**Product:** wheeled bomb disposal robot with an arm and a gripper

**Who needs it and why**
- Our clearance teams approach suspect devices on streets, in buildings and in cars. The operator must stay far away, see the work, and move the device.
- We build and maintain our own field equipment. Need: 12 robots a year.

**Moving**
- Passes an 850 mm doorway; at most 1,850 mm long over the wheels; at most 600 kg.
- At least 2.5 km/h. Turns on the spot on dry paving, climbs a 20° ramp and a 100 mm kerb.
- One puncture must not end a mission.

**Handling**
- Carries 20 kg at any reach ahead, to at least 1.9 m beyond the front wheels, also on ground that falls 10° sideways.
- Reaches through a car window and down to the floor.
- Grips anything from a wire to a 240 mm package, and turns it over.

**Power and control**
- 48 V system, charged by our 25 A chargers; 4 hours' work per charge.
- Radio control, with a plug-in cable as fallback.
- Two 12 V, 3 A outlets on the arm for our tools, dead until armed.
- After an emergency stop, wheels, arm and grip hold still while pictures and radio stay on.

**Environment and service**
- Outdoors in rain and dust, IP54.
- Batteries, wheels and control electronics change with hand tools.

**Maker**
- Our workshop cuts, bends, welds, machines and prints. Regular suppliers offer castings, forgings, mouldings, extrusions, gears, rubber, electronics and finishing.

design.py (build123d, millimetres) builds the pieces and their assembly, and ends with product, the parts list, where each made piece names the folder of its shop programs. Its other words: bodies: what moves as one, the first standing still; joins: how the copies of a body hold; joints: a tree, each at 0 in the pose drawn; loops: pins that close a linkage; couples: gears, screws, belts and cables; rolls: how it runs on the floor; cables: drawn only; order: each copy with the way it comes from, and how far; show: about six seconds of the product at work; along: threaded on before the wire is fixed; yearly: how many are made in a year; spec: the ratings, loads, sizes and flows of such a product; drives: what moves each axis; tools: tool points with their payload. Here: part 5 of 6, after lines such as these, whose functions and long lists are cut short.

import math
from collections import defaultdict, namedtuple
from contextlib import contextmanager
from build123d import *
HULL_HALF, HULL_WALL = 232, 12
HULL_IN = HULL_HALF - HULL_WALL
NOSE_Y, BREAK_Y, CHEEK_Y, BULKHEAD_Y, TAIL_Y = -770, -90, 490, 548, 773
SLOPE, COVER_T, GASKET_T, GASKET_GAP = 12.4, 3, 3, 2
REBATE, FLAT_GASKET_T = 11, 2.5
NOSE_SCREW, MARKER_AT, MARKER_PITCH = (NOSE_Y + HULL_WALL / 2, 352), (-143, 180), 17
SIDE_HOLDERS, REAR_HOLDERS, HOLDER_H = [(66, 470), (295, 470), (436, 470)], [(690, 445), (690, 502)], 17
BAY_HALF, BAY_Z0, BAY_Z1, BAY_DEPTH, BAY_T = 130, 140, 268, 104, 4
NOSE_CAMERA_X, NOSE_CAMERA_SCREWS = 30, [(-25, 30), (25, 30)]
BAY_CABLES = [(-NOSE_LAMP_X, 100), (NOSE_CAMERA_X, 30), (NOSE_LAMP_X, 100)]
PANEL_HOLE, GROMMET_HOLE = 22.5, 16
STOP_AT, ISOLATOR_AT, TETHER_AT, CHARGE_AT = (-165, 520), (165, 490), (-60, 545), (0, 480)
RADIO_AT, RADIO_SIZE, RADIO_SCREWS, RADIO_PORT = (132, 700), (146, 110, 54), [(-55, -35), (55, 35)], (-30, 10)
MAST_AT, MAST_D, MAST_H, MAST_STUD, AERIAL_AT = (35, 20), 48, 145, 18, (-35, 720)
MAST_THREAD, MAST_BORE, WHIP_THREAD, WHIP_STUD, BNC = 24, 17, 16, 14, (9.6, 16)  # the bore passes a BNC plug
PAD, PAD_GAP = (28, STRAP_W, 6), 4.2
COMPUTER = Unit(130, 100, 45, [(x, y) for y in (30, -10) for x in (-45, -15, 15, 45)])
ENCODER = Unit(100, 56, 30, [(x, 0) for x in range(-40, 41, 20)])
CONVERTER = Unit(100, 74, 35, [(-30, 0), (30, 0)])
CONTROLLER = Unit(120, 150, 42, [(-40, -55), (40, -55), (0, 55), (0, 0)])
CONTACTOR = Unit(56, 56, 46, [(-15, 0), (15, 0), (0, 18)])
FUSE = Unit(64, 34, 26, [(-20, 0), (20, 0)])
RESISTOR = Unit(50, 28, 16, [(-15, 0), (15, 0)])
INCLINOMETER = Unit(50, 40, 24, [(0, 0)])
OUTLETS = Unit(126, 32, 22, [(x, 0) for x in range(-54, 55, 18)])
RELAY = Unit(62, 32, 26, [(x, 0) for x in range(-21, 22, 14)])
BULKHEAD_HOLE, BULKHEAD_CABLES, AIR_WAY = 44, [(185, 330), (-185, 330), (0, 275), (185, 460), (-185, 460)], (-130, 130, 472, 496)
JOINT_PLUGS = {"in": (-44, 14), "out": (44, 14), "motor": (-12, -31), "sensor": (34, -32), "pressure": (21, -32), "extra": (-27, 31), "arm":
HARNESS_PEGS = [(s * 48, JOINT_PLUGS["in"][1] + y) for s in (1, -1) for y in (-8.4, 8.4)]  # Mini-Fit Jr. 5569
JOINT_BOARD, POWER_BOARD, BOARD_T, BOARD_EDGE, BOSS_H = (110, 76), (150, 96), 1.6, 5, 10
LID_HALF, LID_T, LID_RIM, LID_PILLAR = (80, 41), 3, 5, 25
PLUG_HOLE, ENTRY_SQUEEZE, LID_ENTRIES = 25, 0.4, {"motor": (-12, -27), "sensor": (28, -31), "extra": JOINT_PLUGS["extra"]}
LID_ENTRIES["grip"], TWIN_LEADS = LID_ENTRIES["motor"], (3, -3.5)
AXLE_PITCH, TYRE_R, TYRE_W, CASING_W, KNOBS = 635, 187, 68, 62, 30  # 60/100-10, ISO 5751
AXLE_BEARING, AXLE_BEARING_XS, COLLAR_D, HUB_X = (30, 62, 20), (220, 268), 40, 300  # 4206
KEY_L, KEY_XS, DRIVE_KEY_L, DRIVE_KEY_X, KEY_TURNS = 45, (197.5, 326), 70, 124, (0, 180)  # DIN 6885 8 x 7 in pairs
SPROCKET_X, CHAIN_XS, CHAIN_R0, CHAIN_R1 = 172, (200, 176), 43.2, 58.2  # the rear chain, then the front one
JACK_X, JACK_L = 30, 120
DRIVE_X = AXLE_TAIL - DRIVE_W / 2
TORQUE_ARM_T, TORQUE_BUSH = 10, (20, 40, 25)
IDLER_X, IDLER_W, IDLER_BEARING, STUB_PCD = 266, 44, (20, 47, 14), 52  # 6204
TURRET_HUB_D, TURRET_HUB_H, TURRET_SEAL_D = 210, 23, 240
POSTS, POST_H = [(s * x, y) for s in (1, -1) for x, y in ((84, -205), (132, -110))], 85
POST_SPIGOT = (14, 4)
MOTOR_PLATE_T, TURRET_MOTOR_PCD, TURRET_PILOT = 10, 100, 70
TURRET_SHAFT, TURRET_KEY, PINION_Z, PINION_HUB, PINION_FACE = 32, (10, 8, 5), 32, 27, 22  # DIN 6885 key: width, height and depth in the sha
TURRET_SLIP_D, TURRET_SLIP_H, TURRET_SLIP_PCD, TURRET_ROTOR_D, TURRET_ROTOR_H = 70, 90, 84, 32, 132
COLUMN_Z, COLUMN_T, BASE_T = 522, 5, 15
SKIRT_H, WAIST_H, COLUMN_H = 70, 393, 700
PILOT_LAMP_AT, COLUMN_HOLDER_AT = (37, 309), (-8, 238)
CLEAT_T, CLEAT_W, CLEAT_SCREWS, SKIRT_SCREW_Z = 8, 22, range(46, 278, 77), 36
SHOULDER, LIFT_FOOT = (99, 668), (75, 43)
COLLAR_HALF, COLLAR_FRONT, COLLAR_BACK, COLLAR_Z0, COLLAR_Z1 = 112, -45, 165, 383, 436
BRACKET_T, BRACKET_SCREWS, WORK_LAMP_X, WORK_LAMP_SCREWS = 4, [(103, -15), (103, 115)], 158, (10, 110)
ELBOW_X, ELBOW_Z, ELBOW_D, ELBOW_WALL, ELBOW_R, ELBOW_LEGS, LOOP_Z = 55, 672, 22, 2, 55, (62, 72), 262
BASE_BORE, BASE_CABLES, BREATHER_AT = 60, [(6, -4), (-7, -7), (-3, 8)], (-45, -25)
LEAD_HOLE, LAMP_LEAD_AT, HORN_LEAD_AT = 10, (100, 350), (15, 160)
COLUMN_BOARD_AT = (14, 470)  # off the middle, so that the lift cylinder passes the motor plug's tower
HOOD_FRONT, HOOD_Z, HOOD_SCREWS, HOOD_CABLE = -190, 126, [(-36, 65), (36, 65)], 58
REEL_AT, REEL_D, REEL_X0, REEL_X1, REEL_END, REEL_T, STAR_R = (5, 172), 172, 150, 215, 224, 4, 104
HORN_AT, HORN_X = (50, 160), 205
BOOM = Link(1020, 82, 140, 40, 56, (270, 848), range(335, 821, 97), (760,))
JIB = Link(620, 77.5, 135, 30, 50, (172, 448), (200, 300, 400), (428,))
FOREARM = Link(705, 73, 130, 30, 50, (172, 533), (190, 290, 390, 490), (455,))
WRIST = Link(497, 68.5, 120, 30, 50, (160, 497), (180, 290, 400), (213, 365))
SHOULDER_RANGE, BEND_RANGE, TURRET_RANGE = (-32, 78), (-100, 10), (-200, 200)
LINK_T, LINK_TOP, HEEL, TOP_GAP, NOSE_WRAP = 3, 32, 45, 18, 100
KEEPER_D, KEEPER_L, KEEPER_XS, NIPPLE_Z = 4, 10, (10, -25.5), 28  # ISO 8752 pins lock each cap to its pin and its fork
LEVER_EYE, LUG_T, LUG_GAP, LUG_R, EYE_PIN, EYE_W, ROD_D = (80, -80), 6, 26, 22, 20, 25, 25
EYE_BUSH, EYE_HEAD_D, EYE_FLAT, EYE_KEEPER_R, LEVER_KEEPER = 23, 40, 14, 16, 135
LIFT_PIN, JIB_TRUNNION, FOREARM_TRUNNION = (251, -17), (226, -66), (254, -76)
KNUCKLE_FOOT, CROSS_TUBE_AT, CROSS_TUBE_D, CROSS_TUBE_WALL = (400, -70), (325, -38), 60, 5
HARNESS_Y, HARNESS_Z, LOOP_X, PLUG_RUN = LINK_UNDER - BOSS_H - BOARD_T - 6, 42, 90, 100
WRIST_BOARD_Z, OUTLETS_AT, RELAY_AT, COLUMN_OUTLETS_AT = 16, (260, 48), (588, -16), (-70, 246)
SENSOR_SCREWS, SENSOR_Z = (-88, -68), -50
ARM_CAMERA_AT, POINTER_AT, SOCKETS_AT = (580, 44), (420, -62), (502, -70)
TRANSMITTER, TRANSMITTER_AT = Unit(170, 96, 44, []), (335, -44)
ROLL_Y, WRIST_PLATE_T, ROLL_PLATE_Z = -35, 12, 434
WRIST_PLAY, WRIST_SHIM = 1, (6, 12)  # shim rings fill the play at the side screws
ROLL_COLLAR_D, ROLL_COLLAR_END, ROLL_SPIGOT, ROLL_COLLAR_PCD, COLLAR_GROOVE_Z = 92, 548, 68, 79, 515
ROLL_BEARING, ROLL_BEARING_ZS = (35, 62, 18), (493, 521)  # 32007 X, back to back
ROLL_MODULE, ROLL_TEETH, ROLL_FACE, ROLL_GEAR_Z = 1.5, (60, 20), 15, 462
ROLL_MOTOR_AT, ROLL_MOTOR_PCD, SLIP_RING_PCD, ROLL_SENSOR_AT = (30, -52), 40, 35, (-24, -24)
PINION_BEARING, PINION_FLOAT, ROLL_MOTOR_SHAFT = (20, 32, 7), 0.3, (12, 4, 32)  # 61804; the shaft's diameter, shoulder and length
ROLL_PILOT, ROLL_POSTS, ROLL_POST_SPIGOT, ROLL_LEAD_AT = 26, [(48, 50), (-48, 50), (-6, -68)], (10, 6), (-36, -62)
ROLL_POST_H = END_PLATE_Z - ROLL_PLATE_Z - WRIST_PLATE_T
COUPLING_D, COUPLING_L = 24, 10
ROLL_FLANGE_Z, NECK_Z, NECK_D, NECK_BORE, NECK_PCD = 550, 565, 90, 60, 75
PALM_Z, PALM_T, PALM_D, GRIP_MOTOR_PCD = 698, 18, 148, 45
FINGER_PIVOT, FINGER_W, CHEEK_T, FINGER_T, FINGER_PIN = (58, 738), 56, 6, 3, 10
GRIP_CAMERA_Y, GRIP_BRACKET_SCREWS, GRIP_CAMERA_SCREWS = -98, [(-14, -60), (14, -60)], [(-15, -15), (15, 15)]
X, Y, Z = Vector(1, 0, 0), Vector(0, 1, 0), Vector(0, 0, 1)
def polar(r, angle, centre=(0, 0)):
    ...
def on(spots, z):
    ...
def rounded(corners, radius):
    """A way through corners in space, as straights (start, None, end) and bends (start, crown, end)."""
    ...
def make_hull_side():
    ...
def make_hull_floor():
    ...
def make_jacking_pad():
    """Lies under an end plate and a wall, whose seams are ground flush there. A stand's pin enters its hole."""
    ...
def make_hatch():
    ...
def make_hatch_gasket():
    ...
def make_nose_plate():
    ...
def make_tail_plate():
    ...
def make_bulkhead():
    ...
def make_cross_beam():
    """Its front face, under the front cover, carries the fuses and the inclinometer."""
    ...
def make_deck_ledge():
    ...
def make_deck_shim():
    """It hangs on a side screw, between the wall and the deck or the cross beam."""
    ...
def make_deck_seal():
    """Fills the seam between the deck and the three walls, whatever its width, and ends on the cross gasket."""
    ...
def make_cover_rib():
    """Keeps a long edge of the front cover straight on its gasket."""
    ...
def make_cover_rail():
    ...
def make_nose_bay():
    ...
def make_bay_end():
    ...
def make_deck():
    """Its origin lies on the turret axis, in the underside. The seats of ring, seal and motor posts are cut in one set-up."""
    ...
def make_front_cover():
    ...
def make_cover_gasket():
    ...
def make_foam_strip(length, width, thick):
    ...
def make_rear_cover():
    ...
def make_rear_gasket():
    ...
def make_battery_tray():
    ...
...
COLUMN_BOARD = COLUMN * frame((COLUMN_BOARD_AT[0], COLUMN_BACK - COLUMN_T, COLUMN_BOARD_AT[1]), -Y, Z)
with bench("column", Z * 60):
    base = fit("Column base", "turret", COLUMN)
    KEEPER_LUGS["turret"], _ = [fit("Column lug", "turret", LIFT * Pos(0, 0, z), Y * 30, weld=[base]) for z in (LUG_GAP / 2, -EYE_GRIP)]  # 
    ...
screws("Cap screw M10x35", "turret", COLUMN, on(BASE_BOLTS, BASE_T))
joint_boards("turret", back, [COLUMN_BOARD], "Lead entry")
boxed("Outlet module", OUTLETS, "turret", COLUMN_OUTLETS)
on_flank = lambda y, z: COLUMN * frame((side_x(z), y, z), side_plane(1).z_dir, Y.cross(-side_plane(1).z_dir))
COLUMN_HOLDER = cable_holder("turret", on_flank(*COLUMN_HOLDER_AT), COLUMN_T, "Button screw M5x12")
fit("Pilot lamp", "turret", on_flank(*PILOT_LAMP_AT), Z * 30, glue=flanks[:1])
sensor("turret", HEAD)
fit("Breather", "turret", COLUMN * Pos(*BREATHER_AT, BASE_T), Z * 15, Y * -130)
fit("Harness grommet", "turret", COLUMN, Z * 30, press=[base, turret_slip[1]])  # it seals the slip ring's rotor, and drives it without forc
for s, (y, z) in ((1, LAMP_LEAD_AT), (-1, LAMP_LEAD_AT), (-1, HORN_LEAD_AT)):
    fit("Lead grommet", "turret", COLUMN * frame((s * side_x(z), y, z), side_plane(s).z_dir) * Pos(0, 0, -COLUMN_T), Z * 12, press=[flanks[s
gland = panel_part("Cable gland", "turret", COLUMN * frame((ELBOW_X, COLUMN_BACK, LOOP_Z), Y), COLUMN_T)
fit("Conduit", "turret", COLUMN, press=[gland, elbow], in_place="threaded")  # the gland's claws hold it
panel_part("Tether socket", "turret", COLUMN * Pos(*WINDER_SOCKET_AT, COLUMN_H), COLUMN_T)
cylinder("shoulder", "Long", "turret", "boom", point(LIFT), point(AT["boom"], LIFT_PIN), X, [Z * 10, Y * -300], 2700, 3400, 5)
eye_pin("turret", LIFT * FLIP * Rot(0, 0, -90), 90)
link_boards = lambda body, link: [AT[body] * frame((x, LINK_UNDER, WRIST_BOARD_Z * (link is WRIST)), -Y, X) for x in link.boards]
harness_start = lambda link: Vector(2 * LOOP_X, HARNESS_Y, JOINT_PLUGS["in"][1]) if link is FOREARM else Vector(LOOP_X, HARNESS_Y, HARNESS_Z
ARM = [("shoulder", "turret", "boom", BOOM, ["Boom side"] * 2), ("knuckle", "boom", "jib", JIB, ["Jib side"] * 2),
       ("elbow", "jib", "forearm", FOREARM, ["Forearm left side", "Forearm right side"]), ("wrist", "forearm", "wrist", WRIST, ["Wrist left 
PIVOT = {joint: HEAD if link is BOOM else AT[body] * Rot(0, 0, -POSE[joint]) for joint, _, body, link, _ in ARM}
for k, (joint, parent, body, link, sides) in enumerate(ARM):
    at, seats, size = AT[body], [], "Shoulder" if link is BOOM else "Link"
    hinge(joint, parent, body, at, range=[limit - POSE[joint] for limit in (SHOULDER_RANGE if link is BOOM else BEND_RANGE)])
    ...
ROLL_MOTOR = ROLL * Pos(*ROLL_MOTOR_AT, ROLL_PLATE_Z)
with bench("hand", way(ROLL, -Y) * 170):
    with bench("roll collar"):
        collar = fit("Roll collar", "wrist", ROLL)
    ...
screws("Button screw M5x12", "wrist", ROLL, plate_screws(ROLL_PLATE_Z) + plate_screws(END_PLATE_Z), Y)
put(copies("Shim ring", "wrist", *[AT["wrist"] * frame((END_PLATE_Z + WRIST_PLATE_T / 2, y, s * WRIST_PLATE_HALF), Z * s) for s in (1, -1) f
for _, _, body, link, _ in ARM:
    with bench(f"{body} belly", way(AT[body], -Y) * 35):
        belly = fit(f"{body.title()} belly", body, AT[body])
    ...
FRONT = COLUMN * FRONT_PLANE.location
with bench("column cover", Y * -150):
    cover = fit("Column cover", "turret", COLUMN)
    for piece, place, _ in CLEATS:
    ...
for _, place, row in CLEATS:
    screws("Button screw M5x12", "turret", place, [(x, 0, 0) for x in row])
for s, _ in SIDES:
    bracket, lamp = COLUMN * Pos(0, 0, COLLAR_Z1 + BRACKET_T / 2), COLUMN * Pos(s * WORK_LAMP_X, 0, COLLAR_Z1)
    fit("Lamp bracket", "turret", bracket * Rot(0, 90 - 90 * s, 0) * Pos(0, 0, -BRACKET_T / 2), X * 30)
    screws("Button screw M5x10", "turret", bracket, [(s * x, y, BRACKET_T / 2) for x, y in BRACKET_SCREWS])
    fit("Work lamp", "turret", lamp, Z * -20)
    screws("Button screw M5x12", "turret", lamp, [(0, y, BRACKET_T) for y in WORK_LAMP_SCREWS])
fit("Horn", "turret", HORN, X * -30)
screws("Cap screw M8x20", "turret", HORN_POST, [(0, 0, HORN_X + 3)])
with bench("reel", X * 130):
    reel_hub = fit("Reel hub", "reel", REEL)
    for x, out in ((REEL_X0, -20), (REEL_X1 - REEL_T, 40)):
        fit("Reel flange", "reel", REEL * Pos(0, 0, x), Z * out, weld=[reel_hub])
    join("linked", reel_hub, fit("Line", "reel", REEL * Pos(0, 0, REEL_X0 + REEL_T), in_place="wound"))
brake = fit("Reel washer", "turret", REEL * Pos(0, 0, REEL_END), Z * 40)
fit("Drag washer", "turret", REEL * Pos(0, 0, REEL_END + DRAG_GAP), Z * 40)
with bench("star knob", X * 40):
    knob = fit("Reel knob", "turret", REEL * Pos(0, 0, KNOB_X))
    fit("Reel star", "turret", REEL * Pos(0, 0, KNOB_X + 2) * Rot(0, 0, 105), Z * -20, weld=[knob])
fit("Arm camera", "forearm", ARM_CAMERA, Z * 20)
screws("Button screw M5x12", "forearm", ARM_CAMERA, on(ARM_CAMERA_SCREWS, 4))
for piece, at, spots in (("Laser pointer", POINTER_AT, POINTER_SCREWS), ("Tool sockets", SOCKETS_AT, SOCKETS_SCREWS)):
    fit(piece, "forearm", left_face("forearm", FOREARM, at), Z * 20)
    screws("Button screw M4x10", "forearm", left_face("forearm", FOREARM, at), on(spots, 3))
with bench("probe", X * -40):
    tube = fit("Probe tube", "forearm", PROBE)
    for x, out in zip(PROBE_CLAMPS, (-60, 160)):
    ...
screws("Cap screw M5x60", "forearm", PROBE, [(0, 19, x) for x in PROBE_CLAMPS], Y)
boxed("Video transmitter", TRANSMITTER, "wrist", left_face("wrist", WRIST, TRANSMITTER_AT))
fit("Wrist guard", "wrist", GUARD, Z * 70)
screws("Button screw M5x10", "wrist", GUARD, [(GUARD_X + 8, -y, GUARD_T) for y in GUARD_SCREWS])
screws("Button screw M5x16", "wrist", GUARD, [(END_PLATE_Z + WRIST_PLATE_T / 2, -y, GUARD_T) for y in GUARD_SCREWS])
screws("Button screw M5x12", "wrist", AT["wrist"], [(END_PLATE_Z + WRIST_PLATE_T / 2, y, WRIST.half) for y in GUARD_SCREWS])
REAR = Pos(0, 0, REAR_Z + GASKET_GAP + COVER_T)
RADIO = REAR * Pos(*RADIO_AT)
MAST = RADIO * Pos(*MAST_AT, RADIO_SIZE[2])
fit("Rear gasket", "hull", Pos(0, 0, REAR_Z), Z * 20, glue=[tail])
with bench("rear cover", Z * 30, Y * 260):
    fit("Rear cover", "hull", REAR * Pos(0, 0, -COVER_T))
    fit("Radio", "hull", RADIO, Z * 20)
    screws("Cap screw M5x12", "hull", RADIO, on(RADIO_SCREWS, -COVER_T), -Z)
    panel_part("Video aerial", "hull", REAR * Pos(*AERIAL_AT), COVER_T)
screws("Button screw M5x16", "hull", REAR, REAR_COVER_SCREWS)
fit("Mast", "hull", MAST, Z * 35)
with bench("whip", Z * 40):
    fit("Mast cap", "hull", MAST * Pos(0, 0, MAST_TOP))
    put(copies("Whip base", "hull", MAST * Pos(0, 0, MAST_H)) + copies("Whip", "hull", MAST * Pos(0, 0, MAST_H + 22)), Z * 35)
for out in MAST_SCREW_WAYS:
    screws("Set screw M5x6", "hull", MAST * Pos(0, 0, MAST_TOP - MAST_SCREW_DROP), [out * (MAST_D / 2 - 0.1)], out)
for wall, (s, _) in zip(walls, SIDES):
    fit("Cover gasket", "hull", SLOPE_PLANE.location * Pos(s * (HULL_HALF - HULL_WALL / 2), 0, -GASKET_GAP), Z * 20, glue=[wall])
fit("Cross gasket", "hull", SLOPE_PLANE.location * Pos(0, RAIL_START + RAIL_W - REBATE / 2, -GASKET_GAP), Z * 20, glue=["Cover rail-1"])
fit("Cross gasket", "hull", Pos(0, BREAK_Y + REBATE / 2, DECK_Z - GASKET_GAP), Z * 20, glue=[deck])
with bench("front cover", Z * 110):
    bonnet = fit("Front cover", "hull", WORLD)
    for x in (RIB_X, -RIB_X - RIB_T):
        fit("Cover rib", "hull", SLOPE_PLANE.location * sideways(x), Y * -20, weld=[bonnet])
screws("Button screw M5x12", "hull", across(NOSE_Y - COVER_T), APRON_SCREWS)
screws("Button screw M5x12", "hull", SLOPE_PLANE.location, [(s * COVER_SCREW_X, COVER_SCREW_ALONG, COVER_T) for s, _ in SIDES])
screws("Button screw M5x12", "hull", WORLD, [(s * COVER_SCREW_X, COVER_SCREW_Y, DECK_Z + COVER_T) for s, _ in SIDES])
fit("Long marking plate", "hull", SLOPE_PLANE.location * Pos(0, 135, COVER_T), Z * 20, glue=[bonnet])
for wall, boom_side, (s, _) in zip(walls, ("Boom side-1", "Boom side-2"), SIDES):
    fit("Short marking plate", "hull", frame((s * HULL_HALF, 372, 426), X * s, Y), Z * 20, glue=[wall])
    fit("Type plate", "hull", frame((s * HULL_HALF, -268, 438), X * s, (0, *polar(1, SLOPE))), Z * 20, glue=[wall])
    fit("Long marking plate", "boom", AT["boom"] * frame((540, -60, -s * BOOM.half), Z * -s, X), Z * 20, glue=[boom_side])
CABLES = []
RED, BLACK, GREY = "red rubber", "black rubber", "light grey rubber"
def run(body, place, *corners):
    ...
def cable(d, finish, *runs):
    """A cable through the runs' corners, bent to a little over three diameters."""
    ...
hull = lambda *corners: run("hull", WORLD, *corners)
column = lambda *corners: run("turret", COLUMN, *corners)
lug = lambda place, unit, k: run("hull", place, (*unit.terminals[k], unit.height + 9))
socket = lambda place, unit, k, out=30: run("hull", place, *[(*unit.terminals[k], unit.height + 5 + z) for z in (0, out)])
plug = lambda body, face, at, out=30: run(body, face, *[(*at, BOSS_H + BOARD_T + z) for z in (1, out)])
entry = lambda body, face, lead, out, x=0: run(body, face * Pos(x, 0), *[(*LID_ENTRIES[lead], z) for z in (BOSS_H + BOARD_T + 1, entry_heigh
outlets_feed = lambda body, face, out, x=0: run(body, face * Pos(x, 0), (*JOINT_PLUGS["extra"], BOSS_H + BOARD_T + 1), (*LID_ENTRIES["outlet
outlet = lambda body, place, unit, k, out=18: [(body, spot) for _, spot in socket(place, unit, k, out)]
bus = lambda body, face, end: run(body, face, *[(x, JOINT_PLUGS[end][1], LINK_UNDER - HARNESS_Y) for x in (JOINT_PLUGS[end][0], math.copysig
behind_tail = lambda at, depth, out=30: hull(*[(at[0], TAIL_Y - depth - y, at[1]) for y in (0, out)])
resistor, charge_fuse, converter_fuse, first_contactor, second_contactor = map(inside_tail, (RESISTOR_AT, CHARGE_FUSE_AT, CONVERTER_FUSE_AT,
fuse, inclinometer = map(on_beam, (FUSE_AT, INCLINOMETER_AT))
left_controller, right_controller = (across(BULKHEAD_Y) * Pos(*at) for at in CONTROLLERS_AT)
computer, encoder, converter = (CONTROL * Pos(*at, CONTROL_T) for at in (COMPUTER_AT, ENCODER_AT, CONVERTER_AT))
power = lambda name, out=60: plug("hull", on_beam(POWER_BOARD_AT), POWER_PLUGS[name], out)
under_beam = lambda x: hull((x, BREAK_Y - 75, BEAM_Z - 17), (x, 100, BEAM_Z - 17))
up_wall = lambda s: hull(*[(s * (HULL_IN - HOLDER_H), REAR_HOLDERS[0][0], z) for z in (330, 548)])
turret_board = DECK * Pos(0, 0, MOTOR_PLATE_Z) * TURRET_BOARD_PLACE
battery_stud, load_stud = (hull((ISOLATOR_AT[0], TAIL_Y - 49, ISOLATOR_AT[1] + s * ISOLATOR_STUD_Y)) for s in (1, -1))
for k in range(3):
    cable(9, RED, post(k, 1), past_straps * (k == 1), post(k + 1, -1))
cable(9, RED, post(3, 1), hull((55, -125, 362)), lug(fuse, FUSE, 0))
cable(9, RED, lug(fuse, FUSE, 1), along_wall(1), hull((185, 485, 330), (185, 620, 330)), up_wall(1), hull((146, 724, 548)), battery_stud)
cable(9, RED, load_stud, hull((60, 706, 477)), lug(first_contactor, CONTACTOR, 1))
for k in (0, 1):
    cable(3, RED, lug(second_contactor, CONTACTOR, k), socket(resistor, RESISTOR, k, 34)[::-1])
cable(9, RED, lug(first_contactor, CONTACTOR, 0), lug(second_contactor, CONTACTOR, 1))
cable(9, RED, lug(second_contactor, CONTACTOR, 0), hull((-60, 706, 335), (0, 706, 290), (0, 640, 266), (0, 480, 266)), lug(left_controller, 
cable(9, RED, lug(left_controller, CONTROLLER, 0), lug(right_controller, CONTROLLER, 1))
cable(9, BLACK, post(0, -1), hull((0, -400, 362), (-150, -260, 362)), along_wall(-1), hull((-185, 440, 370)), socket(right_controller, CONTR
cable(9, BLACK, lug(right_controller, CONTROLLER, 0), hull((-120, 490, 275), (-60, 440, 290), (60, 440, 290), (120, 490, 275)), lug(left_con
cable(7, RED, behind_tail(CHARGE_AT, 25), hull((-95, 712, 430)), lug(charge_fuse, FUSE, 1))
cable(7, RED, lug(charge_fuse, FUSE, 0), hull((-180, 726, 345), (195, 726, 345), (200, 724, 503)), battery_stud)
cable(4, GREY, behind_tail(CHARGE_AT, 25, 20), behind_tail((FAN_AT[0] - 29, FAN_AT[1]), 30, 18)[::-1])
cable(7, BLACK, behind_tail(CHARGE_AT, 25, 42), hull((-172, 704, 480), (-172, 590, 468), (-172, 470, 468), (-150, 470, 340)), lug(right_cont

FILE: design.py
# Traction motors with their brakes and encoders, and the controllers' CAN leads
for (s, _), controller in zip(SIDES, (left_controller, right_controller)):
    cable(12, BLACK, socket(controller, CONTROLLER, 2, 50), hull((s * 192, 451, 460), (s * 192, 590, 460), (s * 208, AXLE_PITCH + 12, 460), (s * (DRIVE_X + 52), AXLE_PITCH + 12, 460)))
    cable(5, GREY, socket(controller, CONTROLLER, 3, 80), socket(computer, COMPUTER, 2 + s, 40)[::-1])
# Power board, stop circuit and the 12 V rail
for finish, pole in ((RED, 0), (BLACK, 1)):
    cable(7, finish, socket(left_controller, CONTROLLER, pole, 85), under_beam(140 + 10 * pole)[::-1], power("in")[::-1])
cable(5, RED, behind_tail(STOP_AT, 45), hull((-185, 660, 340), (-185, 500, 340), (-165, 400, 345)), under_beam(-165)[::-1], power("stop", 70)[::-1])
for s, contactor in ((1, first_contactor), (-1, second_contactor)):
    cable(4, GREY, socket(contactor, CONTACTOR, 2, 18), hull((s * 9, 660, 350), (s * 9, 600, 284), (s * 9, 470, 284), (83 + 3 * s, 250, 330)), under_beam(83 + 3 * s)[::-1], power("coils")[::-1])
cable(7, RED, load_stud, hull((100, 722, 440), (-80, 722, 440)), lug(converter_fuse, FUSE, 1))
cable(4, RED, lug(converter_fuse, FUSE, 0), hull((-196, 690, 420), (-196, 620, 338), (-196, 500, 338)), socket(converter, CONVERTER, 0, 90)[::-1])
cable(4, BLACK, socket(right_controller, CONTROLLER, 0, 70), socket(converter, CONVERTER, 0, 60)[::-1])
cable(9, RED, socket(converter, CONVERTER, 1, 40), hull((70, 230, 330)), under_beam(70)[::-1], power("converter", 45)[::-1])
cable(5, GREY, power("computer"), under_beam(-70), hull((-70, 230, 320)), socket(computer, COMPUTER, 2)[::-1])
cable(5, GREY, power("video"), under_beam(-80), hull((-80, 230, 320)), socket(encoder, ENCODER, 4)[::-1])
cable(5, GREY, socket(inclinometer, INCLINOMETER, 0, 45), under_beam(-157), hull((-157, 300, 300)), socket(computer, COMPUTER, 6)[::-1])
cable(5, GREY, socket(encoder, ENCODER, 0, 50), socket(computer, COMPUTER, 0)[::-1])
radio_port = run("hull", RADIO, (*RADIO_PORT, -10), (*RADIO_PORT, -38))
cable(5, GREY, socket(computer, COMPUTER, 4, 50), hull((-176, 490, 322), (-176, 620, 322)), up_wall(-1), radio_port[::-1])
cable(4, BLACK, radio_port, run("hull", REAR, (*AERIAL_AT, -34), (*AERIAL_AT, -14)))
spare_turns = [(*polar(20.5, 90 * k), 54 + 5 * k) for k in range(6)]
cable(2.5, BLACK, run("hull", MAST, (0, 0, BNC[1]), (0, 0, 44), *spare_turns, (0, 0, 89), (0, 0, MAST_H - WHIP_STUD - BNC[1])))
cable(5, GREY, behind_tail(TETHER_AT, 24, 45), hull((-180, 670, 500), (-194, 620, 322), (-194, 470, 322)), socket(computer, COMPUTER, 5, 40)[::-1])
to_lamps = lambda s, z: hull((s * 148, -598, z), (s * 148, -330, 300), (s * 148, -270, 400)) + power("lamps", 90)[::-1]
for x, z in BAY_CABLES:
    if x == NOSE_CAMERA_X:
        cable(5, GREY, run("hull", BAY, (x, BAY_DEPTH, z), (x, BAY_DEPTH + 40, z)), hull((146, -598, 200), (146, 200, 200)), socket(encoder, ENCODER, 1, 60)[::-1])
    else:
        cable(5, GREY, run("hull", BAY, (x, 84, z), (x, BAY_DEPTH + 40, z)), to_lamps(math.copysign(1, x), 270))
cable(5, GREY, hull(*[(MARKER_AT[0], y, MARKER_AT[1]) for y in (NOSE_Y, -660)]), to_lamps(-1, 220))
# Turret drive
cable(10, BLACK, power("arm", 70), under_beam(-146), hull((-160, 400, 320), (-109, 425, 330)), bus("hull", turret_board, "in")[::-1])
cable(7, BLACK, plug("hull", turret_board, JOINT_PLUGS["motor"], 190), run("hull", TURRET_MOTOR, (-85, 0, -240), (-37, 0, -240)))
cable(4, GREY, plug("hull", turret_board, JOINT_PLUGS["sensor"], 25), hull((150, 265, 365), (150, 262, 424)), run("hull", TURRET_SENSOR, (30, 50, 12), (30, 33, 12), (8, 33, 12)))


def pivot_loop(joint, parent, body, z, start=None, end=None):
    """The slack under a pivot; start and end are the (y, z) at which the cable lies in the two links."""
    return run(parent, PIVOT[joint], (-68, *(start or (HARNESS_Y, z))), (-90, -90, z)) + run(body, AT[body], (LOOP_X - 5, -80, z), (LOOP_X, *(end or (HARNESS_Y, z))))


# Harness and both video lines end on each side of the turret's slip ring.
stator = lambda k: run("hull", TURRET_SLIP, (*BASE_CABLES[k], -110), (*BASE_CABLES[k], 0))
rotor = lambda k, out: run("turret", TURRET_SLIP, *[(*BASE_CABLES[k], TURRET_ROTOR_H + z) for z in (0, out)])
cable(10, BLACK, bus("hull", turret_board, "out"), hull((-109, 195, 300)), stator(0))
for k in (1, 2):
    cable(5, BLACK, socket(encoder, ENCODER, k + 1, 45), stator(k))
cable(5, GREY, rotor(1, 17), column((-8, -70, 45), (0, -95, 118)), run("turret", FRONT, (0, HOOD_CABLE, 0)), column((0, HOOD_FRONT + 38, HOOD_Z)))

# The arm's harness goes from board to board, with a loop under each pivot; the video line is tied along it.
cable(10, BLACK, rotor(0, 38), run("turret", COLUMN_HOLDER, (-170, 0, HOLDER_H), (42, 0, HOLDER_H)), column((68, 118, 305), (0, 120, 315)), bus("turret", COLUMN_BOARD, "in")[:1])
before, video_line = COLUMN_BOARD, rotor(2, 17) + column((98, 25, 45), (92, 124, 180), (-40, 126, 300), (-56, 122, 370))
FOREARM_LANE = (-45, 60)
PRESSURE_WAYS = {"shoulder": column((70, 76, 478), (60, 62, 330), (44, -16, 250)), "knuckle": run("boom", AT["boom"], (780, -27, 2), (700, -22, 2))}
for joint, parent, body, link, _ in ARM:
    pivot, face = PIVOT[joint], link_boards(body, link)[0]
    motor_end = LONG_MOTOR if link in (BOOM, JIB) else SHORT_MOTOR
    lane = JOINT_PLUGS["out"][1] - COLUMN_BOARD_AT[0] * (link is BOOM)
    loop = pivot_loop(joint, parent, body, HARNESS_Z, (HARNESS_Y, lane), (HARNESS_Y, WRIST_BOARD_Z + JOINT_PLUGS["in"][1]) if link is WRIST else None)
    to_board = {"forearm": run(body, AT[body], harness_start(link)), "wrist": []}.get(body, bus(body, face, "in")[1:])
    cable(10, BLACK, bus(parent, before, "out")[:1 + (link is BOOM)], loop, to_board, bus(body, face, "in")[:1])
    video_line += pivot_loop(joint, parent, body, HARNESS_Z + 11, FOREARM_LANE if link is WRIST else None, FOREARM_LANE if link is FOREARM else None)
    cable(7, BLACK, entry(parent, before, "motor", 26 if link is BOOM else 44), *[column((62, 50, 400), (55, -34, 330), (-30, -40, 310))] * (link is BOOM),
          run(f"{joint} cylinder", AT[f"{joint} cylinder"], Vector(*motor_end) + X * 10, motor_end))
    weighs = link in (BOOM, JIB)
    cable(5, GREY, entry(parent, before, "sensor", 18, TWIN_LEADS[0] * weighs), run(parent, pivot, (-85, -20, SENSOR_Z), (-58, -20, SENSOR_Z)))
    if weighs:
        cable(4, GREY, entry(parent, before, "sensor", 16, TWIN_LEADS[1]), PRESSURE_WAYS[joint],
              run(f"{joint} cylinder", AT[f"{joint} cylinder"], Vector(*PRESSURE_SOCKET) + X * 70, PRESSURE_SOCKET))
    before = face
# Column: camera, horn, the winder's socket and the lamps have an output each.
from_outlet = lambda k: outlet("turret", COLUMN_OUTLETS, OUTLETS, k)
to_left = lambda k: from_outlet(k) + column(*[(x, y, COLUMN_OUTLETS_AT[1] + OUTLETS.terminals[k][0]) for x, y in ((-38, 83), (-36, 114), (40, 108))])
cable(5, BLACK, outlets_feed("turret", COLUMN_BOARD, 18), column((-68, 72, 440)), from_outlet(6)[::-1])
cable(4, BLACK, from_outlet(0), column((-95, 40, 130), (-95, -75, 115), (-5, -85, 115)), run("turret", FRONT, (-3, HOOD_CABLE + 3, 0)), column((-6, HOOD_FRONT + 38, HOOD_Z + 6)))
cable(4, BLACK, from_outlet(1), column((-100, *HORN_LEAD_AT), (28 - HORN_X, *HORN_LEAD_AT)))
cable(4, BLACK, to_left(3), run("turret", on_flank(*PILOT_LAMP_AT), (0, 0, -50), (0, 0, -22)))
for s, start in ((1, to_left(4)), (-1, from_outlet(5))):
    cable(4, BLACK, start, column((s * 58, *LAMP_LEAD_AT), (s * WORK_LAMP_X, *LAMP_LEAD_AT), (s * WORK_LAMP_X, LAMP_LEAD_AT[0], COLLAR_Z1 - 48)))
cable(5, BLACK, to_left(2)[:-1], column((ELBOW_X, 104, LOOP_Z - 36), (ELBOW_X, 100, LOOP_Z), LOOP_WAY[0]))
winder_way = rounded([*LOOP_WAY, in_elbow(200)], LOOP_R) + rounded([in_elbow(190), in_elbow(0), ELBOW_PLACE.position], ELBOW_R) + rounded(
    [ELBOW_PLACE.position - Y, ELBOW_PLACE.position - Y * 22, Vector(*WINDER_SOCKET_AT, COLUMN_H - 54), Vector(*WINDER_SOCKET_AT, COLUMN_H - 24)], 17)
CABLES[-1]["through"][-1:] = [["turret", point(COLUMN, spot), (end - start).normalized()] for start, crown, end in winder_way if crown is None for spot in (start, end)]
# Forearm and wrist
forearm = lambda *corners: run("forearm", AT["forearm"], *corners)
forearm_board, = link_boards("forearm", FOREARM)
arm_outlet = lambda k: outlet("forearm", ARM_OUTLETS, OUTLETS, k, 42 - 4 * k)
relay = lambda k: outlet("forearm", ARMING, RELAY, k)
to_face = lambda at: forearm((at[0], -26, -46), (*at, -46), (*at, -FOREARM.half))
cable(5, BLACK, outlets_feed("forearm", forearm_board, 23, TWIN_LEADS[0]), arm_outlet(6)[::-1])
cable(4, GREY, arm_outlet(5), forearm((ARM_CAMERA_AT[0], -30, ARM_CAMERA_AT[1]), (ARM_CAMERA_AT[0], LINK_TOP, ARM_CAMERA_AT[1])))
cable(4, GREY, arm_outlet(4), forearm((385, -26, 40)), to_face(POINTER_AT))
cable(4, RED, outlets_feed("forearm", forearm_board, 15, TWIN_LEADS[1]), relay(0)[::-1])
for k in (1, 2):
    cable(4, RED, arm_outlet(k + 1), forearm((RELAY_AT[0] + RELAY.terminals[k][0], -32, 36)), relay(k)[::-1])
cable(5, RED, relay(3), to_face(SOCKETS_AT))
roll_board, grip_board = link_boards("wrist", WRIST)
wrist = lambda *corners: run("wrist", AT["wrist"], *corners)
cable(10, BLACK, bus("wrist", roll_board, "out")[:1], bus("wrist", grip_board, "in")[:1])
cable(7, BLACK, entry("wrist", roll_board, "motor", 54), run("wrist", ROLL_MOTOR, (0, 0, -195), (0, 0, -163)))
cable(4, BLACK, entry("wrist", grip_board, "grip", 31), run("wrist", ROLL, (3, 0, ROLL_PLATE_Z - 45), (3, 0, ROLL_PLATE_Z - 38)))
cable(5, GREY, entry("wrist", roll_board, "sensor", 40), run("wrist", ROLL, (*ROLL_SENSOR_AT, ROLL_GEAR_Z - 120), (*ROLL_SENSOR_AT, ROLL_GEAR_Z - 46)))
to_transmitter = lambda x, y: wrist(*[(TRANSMITTER_AT[0] + x, TRANSMITTER_AT[1] + y, z) for z in (-35, -WRIST.half)])
cable(5, GREY, entry("wrist", grip_board, "extra", 30), to_transmitter(4, 0))
cable(5, BLACK, video_line[:-1], wrist((260, -44, 45)), to_transmitter(-4, 0))
cable(4, BLACK, forearm((ARM_CAMERA_AT[0], LINK_TOP, ARM_CAMERA_AT[1]), (ARM_CAMERA_AT[0], HARNESS_Y - 6, ARM_CAMERA_AT[1])), pivot_loop("wrist", "forearm", "wrist", HARNESS_Z + 16)[:-1],
      wrist((260, -38, 50)), to_transmitter(0, 4))
# The grip camera's lead leaves the slip ring through both plates, and loops up through the guard's window.
LEAD_Y, LEAD_Z = TRANSMITTER_AT[1] - 6, -WRIST.half - 28
cable(4, BLACK, run("wrist", ROLL, (-5, 0, ROLL_PLATE_Z - 38), (-5, 0, ROLL_PLATE_Z - 60), (*ROLL_LEAD_AT, ROLL_PLATE_Z - 60), (*ROLL_LEAD_AT, NECK_Z)),
      wrist((NECK_Z, -100, -45), (ROLL_COLLAR_END - 20, LEAD_Y, LEAD_Z), (TRANSMITTER_AT[0] + TRANSMITTER.length / 2, LEAD_Y, LEAD_Z)))
# The rotor's two leads end in plugs 10 across, which pass the roll shaft's bore one after the other. The camera's goes on through the neck's wall.
# The motor's has one spare turn in the neck, so that it is plugged in before the palm goes on.
hand = lambda *corners: run("gripper", ROLL, *corners)
PLUG_Z = PALM_Z - sum(GRIP_MOTOR_LS) - GRIP_PLUG[2] / 2
cable(4, BLACK, hand((-4, -4, ROLL_PLATE_Z + 30), *on([(-4, -4), (23, -4), (23, 23), (-23, 23)], NECK_Z + 8), (-23, -23, NECK_CABLE_Z),
                     *on([(GRIP_PLUG_AT[0], -23), (GRIP_PLUG_AT[0], GRIP_PLUG_AT[1] - GRIP_PLUG[1] / 2)], PLUG_Z)))
cable(4, GREY, hand((0, 4, ROLL_PLATE_Z + 30), (0, 3, NECK_CABLE_Z), (0, 64, NECK_CABLE_Z), (-20, 95, 650), (-35, 50, 692), (-62, 0, 693), (-45, -70, 688),
                    (-45, GRIP_CAMERA_Y, 672), (-21, GRIP_CAMERA_Y, 672)))


def placed(piece, shape):
    return [place * shape for place in PLACES[piece]]


if __name__ == "__main__":
    assembly = Compound(children=[
        *placed("Hull floor", make_hull_floor()),  # Hull floor
        *placed("Jacking pad", make_jacking_pad()),  # Jacking pad
        *placed("Hull side", make_hull_side()),  # Hull side
        *placed("Nose plate", make_nose_plate()),  # Nose plate
        *placed("Nose bay", make_nose_bay()),  # Nose bay
        *placed("Bay end", make_bay_end()),  # Bay end
        *placed("Tail plate", make_tail_plate()),  # Tail plate
        *placed("Bulkhead", make_bulkhead()),  # Bulkhead
        *placed("Cover rail", make_cover_rail()),  # Cover rail
        *placed("Battery tray", make_battery_tray()),  # Battery tray
        *placed("Cross beam", make_cross_beam()),  # Cross beam
        *placed("Deck", make_deck()),  # Deck
        *placed("Deck seal", make_deck_seal()),  # Deck seal
        *placed("Deck shim", make_deck_shim()),  # Deck shim
        *placed("Deck ledge", make_deck_ledge()),  # Deck ledge
        *placed("Front cover", make_front_cover()),  # Front cover
        *placed("Cover rib", make_cover_rib()),  # Cover rib
        *placed("Cover gasket", make_cover_gasket()),  # Cover gasket
        *placed("Rear gasket", make_rear_gasket()),  # Rear gasket
        *placed("Rear cover", make_rear_cover()),  # Rear cover
        *placed("Hatch", make_hatch()),  # Hatch
        *placed("Hatch gasket", make_hatch_gasket()),  # Hatch gasket
        *placed("Cross gasket", make_foam_strip(2 * HULL_IN, REBATE, GASKET_T)),  # Cross gasket
        *placed("Battery pad", make_foam_strip(*PAD)),  # Battery pad
        *placed("Axle race spacer", make_race_spacer(AXLE_BEARING, AXLE_BEARING_XS[1] - AXLE_BEARING_XS[0])),  # Axle race spacer
        *placed("Idler race spacer", make_race_spacer(IDLER_BEARING, IDLER_W - IDLER_BEARING[2])),  # Idler race spacer
        *placed("Roll race spacer", make_race_spacer(ROLL_BEARING, ROLL_BEARING_ZS[1] - ROLL_BEARING_ZS[0])),  # Roll race spacer
        *placed("Battery strap", make_battery_strap()),  # Battery strap
        *placed("Control tray", make_control_tray()),  # Control tray
        *placed("Long marking plate", make_marking_plate(410, 72, 36)),  # Long marking plate
        *placed("Short marking plate", make_marking_plate(270, 66, 33)),  # Short marking plate
        *placed("Type plate", make_marking_plate(100, 42, 2)),  # Type plate
        *placed("Power board", make_board(POWER_BOARD)),  # Power board
        *placed("Joint board", make_board(JOINT_BOARD, HARNESS_PEGS)),  # Joint board
        *placed("Board cover", make_board_cover(False)),  # Board cover
        *placed("Board gasket", make_board_gasket(False)),  # Board gasket
        *placed("Wrist board cover", make_board_cover(True)),  # Wrist board cover
        *placed("Wrist board gasket", make_board_gasket(True)),  # Wrist board gasket
        *placed("Mast", make_mast()),  # Mast
        *placed("Mast cap", make_mast_cap()),  # Mast cap
        *placed("Axle housing", make_axle_housing()),  # Axle housing
        *placed("Axle", make_axle(False)),  # Axle
        *placed("Drive axle", make_axle(True)),  # Drive axle
        *placed("Wheel hub", make_wheel_hub()),  # Wheel hub
        *placed("Hub cap", make_hub_cap()),  # Hub cap
        *placed("Inner rim", make_rim(inner=True)),  # Inner rim
        *placed("Outer rim", make_rim(inner=False)),  # Outer rim
        *placed("Rim flap", make_rim_flap()),  # Rim flap
        *placed("Bead ring", make_bead_ring()),  # Bead ring
        *placed("Chain shoe", make_chain_shoe()),  # Chain shoe
        *placed("Chain slider", make_chain_slider()),  # Chain slider
        *placed("Shoe carrier", make_shoe_carrier()),  # Shoe carrier
        *placed("Carrier guide", make_carrier_guide()),  # Carrier guide
        *placed("Torque arm", make_torque_arm()),  # Torque arm
        *placed("Torque anchor", make_torque_anchor()),  # Torque anchor
        *placed("Idler stub", make_idler_stub()),  # Idler stub
        *placed("Idler wheel", make_idler_wheel()),  # Idler wheel
        *placed("Idler cap", make_idler_cap()),  # Idler cap

        *placed("Turret hub", make_turret_hub()),  # Turret hub
        *placed("Turret gear", make_turret_gear()),  # Turret gear
        *placed("Turret pinion", make_turret_pinion()),  # Turret pinion
        *placed("Motor post", make_motor_post(22, POST_H, POST_SPIGOT, 8)),  # Motor post
        *placed("Turret motor plate", make_turret_motor_plate()),  # Turret motor plate
        *placed("Column base", make_column_base()),  # Column base
        *placed("Column left side", make_column_side(1)),  # Column left side
        *placed("Column right side", make_column_side(-1)),  # Column right side
        *placed("Column back", make_column_back()),  # Column back
        *placed("Column front rib", make_column_front_rib()),  # Column front rib
        *placed("Column rear rib", make_column_rear_rib()),  # Column rear rib
        *placed("Column cover", make_column_cover()),  # Column cover
        *placed("Long cleat", make_cleat(CLEAT_SCREWS)),  # Long cleat
        *placed("Short cleat", make_cleat([SKIRT_SCREW_Z])),  # Short cleat
        *placed("Column head", make_column_head()),  # Column head
        *placed("Head lid", make_head_lid()),  # Head lid
        *placed("Collar band", make_collar_band()),  # Collar band
        *placed("Collar shelf", make_collar_shelf()),  # Collar shelf
        *placed("Column lug", make_column_lug()),  # Column lug
        *placed("Lamp bracket", make_lamp_bracket()),  # Lamp bracket
        *placed("Cable elbow", make_cable_elbow()),  # Cable elbow
        *placed("Camera hood", make_camera_hood()),  # Camera hood
        *placed("Reel spindle", make_reel_spindle()),  # Reel spindle
        *placed("Reel hub", make_reel_hub()),  # Reel hub
        *placed("Reel flange", make_reel_flange()),  # Reel flange
        *placed("Reel washer", make_reel_washer()),  # Reel washer
        *placed("Drag washer", make_drag_washer()),  # Drag washer
        *placed("Reel knob", make_reel_knob()),  # Reel knob
        *placed("Reel star", make_reel_star()),  # Reel star
        *placed("Horn post", make_horn_post()),  # Horn post
        *placed("Boom side", make_boom_side()),  # Boom side
        *placed("Jib side", make_jib_side()),  # Jib side
        *placed("Forearm left side", make_forearm_side(1)),  # Forearm left side
        *placed("Forearm right side", make_forearm_side(-1)),  # Forearm right side
        *placed("Wrist left side", make_wrist_side(1)),  # Wrist left side
        *placed("Wrist right side", make_wrist_side(-1)),  # Wrist right side
        *placed("Boom top", make_link_top(BOOM)),  # Boom top
        *placed("Boom belly", make_belly(BOOM)),  # Boom belly
        *placed("Boom boss", make_boss(BOOM)),  # Boom boss
        *placed("Shoulder pin", make_pivot_pin(BOOM.pin, pin_half(BOOM), 10, KEEPER_XS[:1])),  # Shoulder pin
        *placed("Jib top", make_link_top(JIB)),  # Jib top
        *placed("Jib belly", make_belly(JIB)),  # Jib belly
        *placed("Jib boss", make_boss(JIB)),  # Jib boss
        *placed("Knuckle pin", make_pivot_pin(JIB.pin, pin_half(JIB), 10, KEEPER_XS[:1])),  # Knuckle pin
        *placed("Forearm top", make_link_top(FOREARM)),  # Forearm top
        *placed("Forearm belly", make_belly(FOREARM)),  # Forearm belly
        *placed("Forearm boss", make_boss(FOREARM)),  # Forearm boss
        *placed("Elbow pin", make_pivot_pin(FOREARM.pin, pin_half(FOREARM), 10, KEEPER_XS[:1])),  # Elbow pin
        *placed("Wrist top", make_link_top(WRIST)),  # Wrist top
        *placed("Wrist belly", make_belly(WRIST)),  # Wrist belly
        *placed("Wrist boss", make_boss(WRIST)),  # Wrist boss
        *placed("Wrist pin", make_pivot_pin(WRIST.pin, pin_half(WRIST), 10, KEEPER_XS[:1])),  # Wrist pin
        *placed("Boom rail", make_top_rail(BOOM)),  # Boom rail
        *placed("Forearm rail", make_top_rail(FOREARM)),  # Forearm rail
        *placed("Tailed doubler", make_doubler(True)),  # Tailed doubler
        *placed("Fan doubler", make_doubler(False)),  # Fan doubler
        *placed("Root doubler", make_root_doubler()),  # Root doubler
        *placed("Lever", make_lever()),  # Lever
        *placed("Boom lug", make_boom_lug()),  # Boom lug
        *placed("Cross tube", make_cross_tube()),  # Cross tube
        *placed("Shoulder bush", make_bush(BOOM)),  # Shoulder bush
        *placed("Link bush", make_bush(JIB)),  # Link bush
        *placed("Lift pin", make_pivot_pin(EYE_PIN, BOOM.half - 0.5, 8)),  # Lift pin
        *placed("Pivot cap", make_pivot_cap()),  # Pivot cap
        *placed("Small cap", make_small_cap()),  # Small cap
        *placed("Lift sleeve", make_lift_sleeve()),  # Lift sleeve
        *placed("Trunnion boss", make_trunnion_boss()),  # Trunnion boss
        *placed("Trunnion pin", make_trunnion_pin()),  # Trunnion pin
        *placed("Eye pin", make_eye_pin()),  # Eye pin
        *placed("Probe clamp", make_probe_clamp()),  # Probe clamp
        *placed("Probe tube", make_probe_tube()),  # Probe tube
        *placed("Probe rod", make_probe_rod()),  # Probe rod
        *placed("Wrist guard", make_wrist_guard()),  # Wrist guard
        *placed("Roll motor plate", make_roll_motor_plate()),  # Roll motor plate
        *placed("Roll post", make_motor_post(16, ROLL_POST_H, ROLL_POST_SPIGOT, 6)),  # Roll post
        *placed("Wrist end plate", make_wrist_end_plate()),  # Wrist end plate
        *placed("Roll collar", make_roll_collar()),  # Roll collar
        *placed("Roll shaft", make_roll_shaft()),  # Roll shaft
        *placed("Roll gear", make_roll_gear()),  # Roll gear
        *placed("Roll pinion", make_roll_pinion()),  # Roll pinion
        *placed("Neck", make_neck()),  # Neck
        *placed("Palm", make_palm()),  # Palm
        *placed("Finger cheek", make_finger_cheek()),  # Finger cheek
        *placed("Finger back", make_finger_back()),  # Finger back
        *placed("Finger tip", make_finger_tip()),  # Finger tip
        *placed("Finger pad", make_finger_pad()),  # Finger pad
        *placed("Grip link", make_grip_link()),  # Grip link
        *placed("Crosshead", make_crosshead()),  # Crosshead
        *placed("Slide bar", make_slide_bar()),  # Slide bar
        *placed("Finger pin", make_clevis_pin(FINGER_W / 2)),  # Finger pin
        *placed("Crosshead pin", make_clevis_pin(LINK_GRIP)),  # Crosshead pin
        *placed("Grip camera bracket", make_grip_camera_bracket()),  # Grip camera bracket
        *placed("Tyre", make_tyre()),  # Tyre
        *placed("Tube valve", make_tube_valve()),  # Tube valve
        *placed("Long valve hose", make_valve_hose()),  # Long valve hose
        *placed("Rim stud", make_stud()),  # Rim stud
        *placed("Locking nut M6", make_nylon_nut(6, 10, 5.2, 1.8)),  # Locking nut M6
        *placed("Drive key", make_key(DRIVE_KEY_L)),  # Drive key
        *placed("Spring pin", make_ring(2.4, KEEPER_D, KEEPER_L)),  # Spring pin
        *placed("Grease nipple", make_grease_nipple()),  # Grease nipple
        *placed("Breather", make_breather()),  # Breather
        *placed("Inlet filter", make_vent(BAY_T)),  # Inlet filter
        *placed("Vent fan", make_vent(30)),  # Vent fan
        *placed("Cable clip", make_cable_clip()),  # Cable clip
        *placed("Cable holder", make_cable_holder()),  # Cable holder
        *placed("Rivet bush M4", make_rivet_bush(4)),  # Rivet bush M4
        *placed("Rivet bush M5", make_rivet_bush(5)),  # Rivet bush M5
        *placed("Charge fuse", make_unit(FUSE)),  # Charge fuse
        *placed("Converter fuse", make_unit(FUSE)),  # Converter fuse
        *placed("Idler tyre", make_idler_tyre()),  # Idler tyre
        *placed("Sprocket", make_sprocket(CHAIN_XS[1:])),  # Sprocket
        *placed("Drive sprocket", make_sprocket(CHAIN_XS[:1])),  # Drive sprocket
        *placed("Twin sprocket", make_sprocket(CHAIN_XS)),  # Twin sprocket
        *placed("Short chain", make_chain(AXLE_PITCH)),  # Short chain
        *placed("Axle bearing inner ring", make_race(AXLE_BEARING, False)),  # Axle bearing inner ring
        *placed("Axle bearing outer ring", make_race(AXLE_BEARING, True)),  # Axle bearing outer ring
        *placed("Idler bearing inner ring", make_race(IDLER_BEARING, False)),  # Idler bearing inner ring
        *placed("Idler bearing outer ring", make_race(IDLER_BEARING, True)),  # Idler bearing outer ring
        *placed("Roll bearing inner ring", make_race(ROLL_BEARING, False)),  # Roll bearing inner ring
        *placed("Roll bearing outer ring", make_race(ROLL_BEARING, True)),  # Roll bearing outer ring
        *placed("Pinion bearing inner ring", make_race(PINION_BEARING, False)),  # Pinion bearing inner ring
        *placed("Pinion bearing outer ring", make_race(PINION_BEARING, True)),  # Pinion bearing outer ring
        *placed("Slewing inner ring", make_slewing_ring(False)),  # Slewing inner ring
        *placed("Slewing outer ring", make_slewing_ring(True)),  # Slewing outer ring
        *placed("Axle seal", make_ring(COLLAR_D, AXLE_BEARING[1], 7)),  # Axle seal
        *placed("Turret seal", make_ring(TURRET_HUB_D, TURRET_SEAL_D, 15)),  # Turret seal
        *placed("Roll seal", make_ring(42, ROLL_BEARING[1], 7)),  # Roll seal
        *placed("Grip seal", make_ring(16, 32, 7)),  # Grip seal
        *placed("Axle key", make_key(KEY_L)),  # Axle key
        *placed("Roll key", make_key(ROLL_KEY_L)),  # Roll key
        *placed("Axle locknut", make_locknut(30, 45, 7)),  # Axle locknut
        *placed("Roll locknut", make_locknut(35, 52, 8)),  # Roll locknut
        *placed("Trunnion bush", make_ring(EYE_PIN, 23, 10)),  # Trunnion bush
        *placed("Eye bush", make_ring(EYE_PIN, EYE_BUSH, EYE_W, -EYE_W / 2)),  # Eye bush
        *placed("Drive unit", make_drive_unit()),  # Drive unit
        *placed("Drive unit output", make_drive_output()),  # Drive unit output
        *placed("Torque bush", make_ring(*TORQUE_BUSH)),  # Torque bush
        *placed("Turret motor", make_gearmotor(115, 80, 130, 135, TURRET_PILOT, TURRET_SHAFT + 4, TURRET_MOTOR_PCD, 10)),  # Turret motor
        *placed("Turret motor shaft", make_motor_shaft(TURRET_SHAFT, PINION_Z - PINION_HUB, 53.5, TURRET_KEY, 8)),  # Turret motor shaft
        *placed("Roll motor", make_gearmotor(52, 48, 68, 100, ROLL_PILOT, 16, ROLL_MOTOR_PCD, 4)),  # Roll motor
        *placed("Roll motor shaft", make_motor_shaft(*ROLL_MOTOR_SHAFT, (4, 4, 2.5), 4)),  # Roll motor shaft
        *placed("Grip motor", make_grip_motor()),  # Grip motor
        *placed("Grip screw", make_grip_screw()),  # Grip screw
        *placed("Long cylinder", make_long_cylinder()),  # Long cylinder
        *placed("Long cylinder rod", make_cylinder_rod(LONG_BARREL, (-SHOULDER[0], SHOULDER[1]), (-LIFT_FOOT[0], LIFT_FOOT[1]), LIFT_PIN, SHOULDER_RANGE)),  # Long cylinder rod
        *placed("Knuckle cylinder rod", make_cylinder_rod(LONG_BARREL, (BOOM.length, 0), KNUCKLE_FOOT, LEVER_EYE, BEND_RANGE)),  # Knuckle cylinder rod
        *placed("Short cylinder", make_short_cylinder()),  # Short cylinder
        *placed("Short cylinder rod", make_cylinder_rod(SHORT_BARREL, (JIB.length, 0), JIB_TRUNNION, LEVER_EYE, BEND_RANGE)),  # Short cylinder rod
        *placed("Wrist cylinder rod", make_cylinder_rod(SHORT_BARREL, (FOREARM.length, 0), FOREARM_TRUNNION, LEVER_EYE, BEND_RANGE)),  # Wrist cylinder rod
        *placed("Slip ring", make_slip_ring()),  # Slip ring
        *placed("Slip ring rotor", make_ring(7, 15.9, 50, -19.9)),  # Slip ring rotor
        *placed("Slip ring coupling", make_ring(15.3, COUPLING_D + 0.5, COUPLING_L)),  # Slip ring coupling
        *placed("Turret slip ring", make_turret_slip_ring()),  # Turret slip ring
        *placed("Turret slip ring rotor", make_turret_slip_rotor()),  # Turret slip ring rotor
        *placed("Battery", make_battery()),  # Battery
        *placed("Main fuse", make_unit(FUSE)),  # Main fuse
        *placed("Isolator", make_isolator()),  # Isolator
        *placed("Stop button", make_stop_button()),  # Stop button
        *placed("Contactor", make_unit(CONTACTOR)),  # Contactor
        *placed("Precharge resistor", make_unit(RESISTOR)),  # Precharge resistor
        *placed("Traction controller", make_unit(CONTROLLER)),  # Traction controller
        *placed("Computer", make_unit(COMPUTER)),  # Computer
        *placed("Inclinometer", make_unit(INCLINOMETER)),  # Inclinometer
        *placed("Video encoder", make_unit(ENCODER)),  # Video encoder
        *placed("Converter", make_unit(CONVERTER)),  # Converter
        *placed("Radio", make_radio()),  # Radio
        *placed("Whip base", make_whip()),  # Whip base
        *placed("Whip", make_whip_rod()),  # Whip
        *placed("Video aerial", make_aerial()),  # Video aerial
        *placed("Tether socket", make_socket()),  # Tether socket
        *placed("Charge socket", make_charge_socket()),  # Charge socket
        *placed("Cable gland", make_gland()),  # Cable gland
        *placed("Conduit", make_conduit()),  # Conduit
        *placed("Panel nut", make_nut(22, 27, 5)),  # Panel nut
        *placed("Grommet", make_grommet(GROMMET_HOLE, BAY_T, [(0, 0, 6)])),  # Grommet
        *placed("Plate grommet", make_grommet(GROMMET_HOLE, WRIST_PLATE_T, [(0, 0, 4.5)])),  # Plate grommet
        *placed("Neck grommet", make_ring(4, NECK_HOLE + 2 * NECK_SQUEEZE, 12)),  # Neck grommet
        *placed("Bulkhead grommet", make_grommet(BULKHEAD_HOLE, HULL_WALL, [(0, 0, 38)])),  # Bulkhead grommet
        *placed("Cover grommet", make_grommet(GROMMET_HOLE, COVER_T, [(0, 0, 12.5)])),  # Cover grommet
        *placed("Lead grommet", make_grommet(LEAD_HOLE, COLUMN_T, [(0, 0, 6)])),  # Lead grommet
        *placed("Harness grommet", make_grommet(BASE_BORE, BASE_T, [(0, 0, TURRET_ROTOR_D - 2)])),  # Harness grommet
        *placed("Harness entry", make_grommet(PLUG_HOLE, LID_T, [(0, 0, 10)], sealing=True)),  # Harness entry
        *placed("Motor entry", make_grommet(PLUG_HOLE, LID_T, [(0, 0, 7)], sealing=True)),  # Motor entry
        *placed("Grip entry", make_grommet(PLUG_HOLE, LID_T, [(0, 0, 4)], sealing=True)),  # Grip entry
        *placed("Lead entry", make_grommet(GROMMET_HOLE, LID_T, [(0, 0, 5)], sealing=True)),  # Lead entry
        *placed("Twin entry", make_grommet(GROMMET_HOLE, LID_T, [(x, 0, d) for x, d in zip(TWIN_LEADS, (5, 4))], sealing=True)),  # Twin entry
        *placed("Blank entry", make_grommet(GROMMET_HOLE, LID_T, [], sealing=True)),  # Blank entry
        *placed("Probe tube plug", make_tube_plug(20.4)),  # Probe tube plug
        *placed("Probe rod plug", make_tube_plug(16)),  # Probe rod plug
        *placed("Roll sensor", make_roll_sensor()),  # Roll sensor
        *placed("Nose lamp", make_nose_lamp()),  # Nose lamp
        *placed("Marker lamp", make_marker_lamp()),  # Marker lamp
        *placed("Nose camera", make_nose_camera()),  # Nose camera
        *placed("Nose camera yoke", make_camera_yoke()),  # Nose camera yoke
        *placed("Nose camera head", make_camera_head()),  # Nose camera head
        *placed("Column camera", make_column_camera()),  # Column camera
        *placed("Arm camera", make_arm_camera()),  # Arm camera
        *placed("Grip camera", make_grip_camera()),  # Grip camera
        *placed("Work lamp", make_work_lamp()),  # Work lamp
        *placed("Pilot lamp", make_pilot_lamp()),  # Pilot lamp
        *placed("Horn", make_horn()),  # Horn
        *placed("Laser pointer", make_pointer()),  # Laser pointer
        *placed("Tool sockets", make_tool_sockets()),  # Tool sockets
        *placed("Outlet module", make_unit(OUTLETS)),  # Outlet module
        *placed("Arming relay", make_unit(RELAY)),  # Arming relay
        *placed("Video transmitter", make_unit(TRANSMITTER)),  # Video transmitter
        *placed("Angle sensor", make_angle_sensor()),  # Angle sensor
        *placed("Turret sensor", make_turret_sensor()),  # Turret sensor
        *placed("Shoulder magnet arc", make_magnet_arc(BOOM)),  # Shoulder magnet arc
        *placed("Link magnet arc", make_magnet_arc(JIB)),  # Link magnet arc
        *placed("Line", make_ring(60, REEL_D - 6, REEL_X1 - REEL_X0 - 2 * REEL_T)),  # Line
        *placed("Rubber mount", make_rubber_mount()),  # Rubber mount
        *placed("Board pillar", make_pillar(BOSS_H)),  # Board pillar
        *placed("Cover pillar", make_pillar(LID_PILLAR)),  # Cover pillar
        *placed("Weld boss", make_ring(3, 6, BOSS_H)),  # Weld boss
        *placed("Weld boss M4", make_ring(4, 8, BOSS_H)),  # Weld boss M4
        *placed("Long weld boss", make_ring(3, 6, 2 * BOSS_H)),  # Long weld boss
        *placed("Insert M4", make_ring(4, 5, 8, -8)),  # Insert M4
        *placed("Eye pin clip", make_e_clip(12, 23, 1.3)),  # Eye pin clip
        *placed("Finger pin clip", make_e_clip(8, 16, 1)),  # Finger pin clip
        *placed("Washer M8", make_ring(8.4, 16, 1.6)),  # Washer M8
        *placed("Washer M10", make_ring(10.5, 20, 2)),  # Washer M10
        *placed("Locking nut M10", make_nylon_nut(10, 16, 8.4, 3)),  # Locking nut M10
        *placed("Nut M8", make_nut(8, 13, 6.8)),  # Nut M8
        *placed("Large washer M8", make_ring(8.4, 24, 2)),  # Large washer M8
        *placed("Thick washer M8", make_ring(8.4, 21, 4)),  # Thick washer M8
        *placed("Thick washer M6", make_ring(6.4, 17, 3)),  # Thick washer M6
        *placed("Turret pinion washer", make_ring(8.4, 42, 2)),  # Turret pinion washer
        *placed("Shim ring", make_ring(*WRIST_SHIM, WRIST_PLAY)),  # Shim ring
        *placed("Hub bolt M12x30", make_hex_bolt(12, 30, 18, 7.5)),  # Hub bolt M12x30
        *placed("Jack screw M8x120", make_hex_bolt(8, JACK_L, 13, 5.3)),  # Jack screw M8x120
        *placed("Set screw M5x6", make_set_screw(5, 6)),  # Set screw M5x6
        *placed("Button screw M4x10", make_button_screw(4, 10)),  # Button screw M4x10
        *placed("Button screw M4x12", make_button_screw(4, 12)),  # Button screw M4x12
        *placed("Button screw M4x16", make_button_screw(4, 16)),  # Button screw M4x16
        *placed("Button screw M4x20", make_button_screw(4, 20)),  # Button screw M4x20
        *placed("Button screw M5x10", make_button_screw(5, 10)),  # Button screw M5x10
        *placed("Button screw M5x12", make_button_screw(5, 12)),  # Button screw M5x12
        *placed("Button screw M5x16", make_button_screw(5, 16)),  # Button screw M5x16
        *placed("Button screw M5x20", make_button_screw(5, 20)),  # Button screw M5x20
        *placed("Button screw M5x25", make_button_screw(5, 25)),  # Button screw M5x25
        *placed("Button screw M6x20", make_button_screw(6, 20)),  # Button screw M6x20
        *placed("Button screw M6x30", make_button_screw(6, 30)),  # Button screw M6x30
        *placed("Button screw M8x16", make_button_screw(8, 16)),  # Button screw M8x16
        *placed("Button screw M8x25", make_button_screw(8, 25)),  # Button screw M8x25
        *placed("Button screw M8x30", make_button_screw(8, 30)),  # Button screw M8x30
        *placed("Button screw M10x20", make_button_screw(10, 20)),  # Button screw M10x20
        *placed("Button screw M10x70", make_button_screw(10, 70)),  # Button screw M10x70
        *placed("Cap screw M3x6", make_cap_screw(3, 6)),  # Cap screw M3x6
        *placed("Cap screw M3x8", make_cap_screw(3, 8)),  # Cap screw M3x8
        *placed("Cap screw M3x10", make_cap_screw(3, 10)),  # Cap screw M3x10
        *placed("Cap screw M4x8", make_cap_screw(4, 8)),  # Cap screw M4x8
        *placed("Cap screw M4x12", make_cap_screw(4, 12)),  # Cap screw M4x12
        *placed("Cap screw M4x20", make_cap_screw(4, 20)),  # Cap screw M4x20
        *placed("Cap screw M5x12", make_cap_screw(5, 12)),  # Cap screw M5x12
        *placed("Cap screw M5x25", make_cap_screw(5, 25)),  # Cap screw M5x25
        *placed("Cap screw M5x30", make_cap_screw(5, 30)),  # Cap screw M5x30
        *placed("Cap screw M5x60", make_cap_screw(5, 60)),  # Cap screw M5x60
        *placed("Cap screw M6x10", make_cap_screw(6, 10)),  # Cap screw M6x10
        *placed("Cap screw M8x20", make_cap_screw(8, 20)),  # Cap screw M8x20
        *placed("Cap screw M8x25", make_cap_screw(8, 25)),  # Cap screw M8x25
        *placed("Cap screw M10x35", make_cap_screw(10, 35)),  # Cap screw M10x35
        *placed("Cap screw M10x40", make_cap_screw(10, 40)),  # Cap screw M10x40
        *placed("Cap screw M10x90", make_cap_screw(10, 90)),  # Cap screw M10x90
        *placed("Sunk screw M5x16", make_sunk_screw(5, 16)),  # Sunk screw M5x16
        *placed("Sunk screw M5x25", make_sunk_screw(5, 25)),  # Sunk screw M5x25
        *placed("Sunk screw M5x30", make_sunk_screw(5, 30)),  # Sunk screw M5x30
        *placed("Sunk screw M6x30", make_sunk_screw(6, 30)),  # Sunk screw M6x30
        *placed("Sunk screw M8x20", make_sunk_screw(8, 20)),  # Sunk screw M8x20
        *placed("Sunk screw M8x35", make_sunk_screw(8, 35)),  # Sunk screw M8x35
        *placed("Sunk screw M8x50", make_sunk_screw(8, 50)),  # Sunk screw M8x50
        *placed("Sunk screw M10x30", make_sunk_screw(10, 30)),  # Sunk screw M10x30
    ])
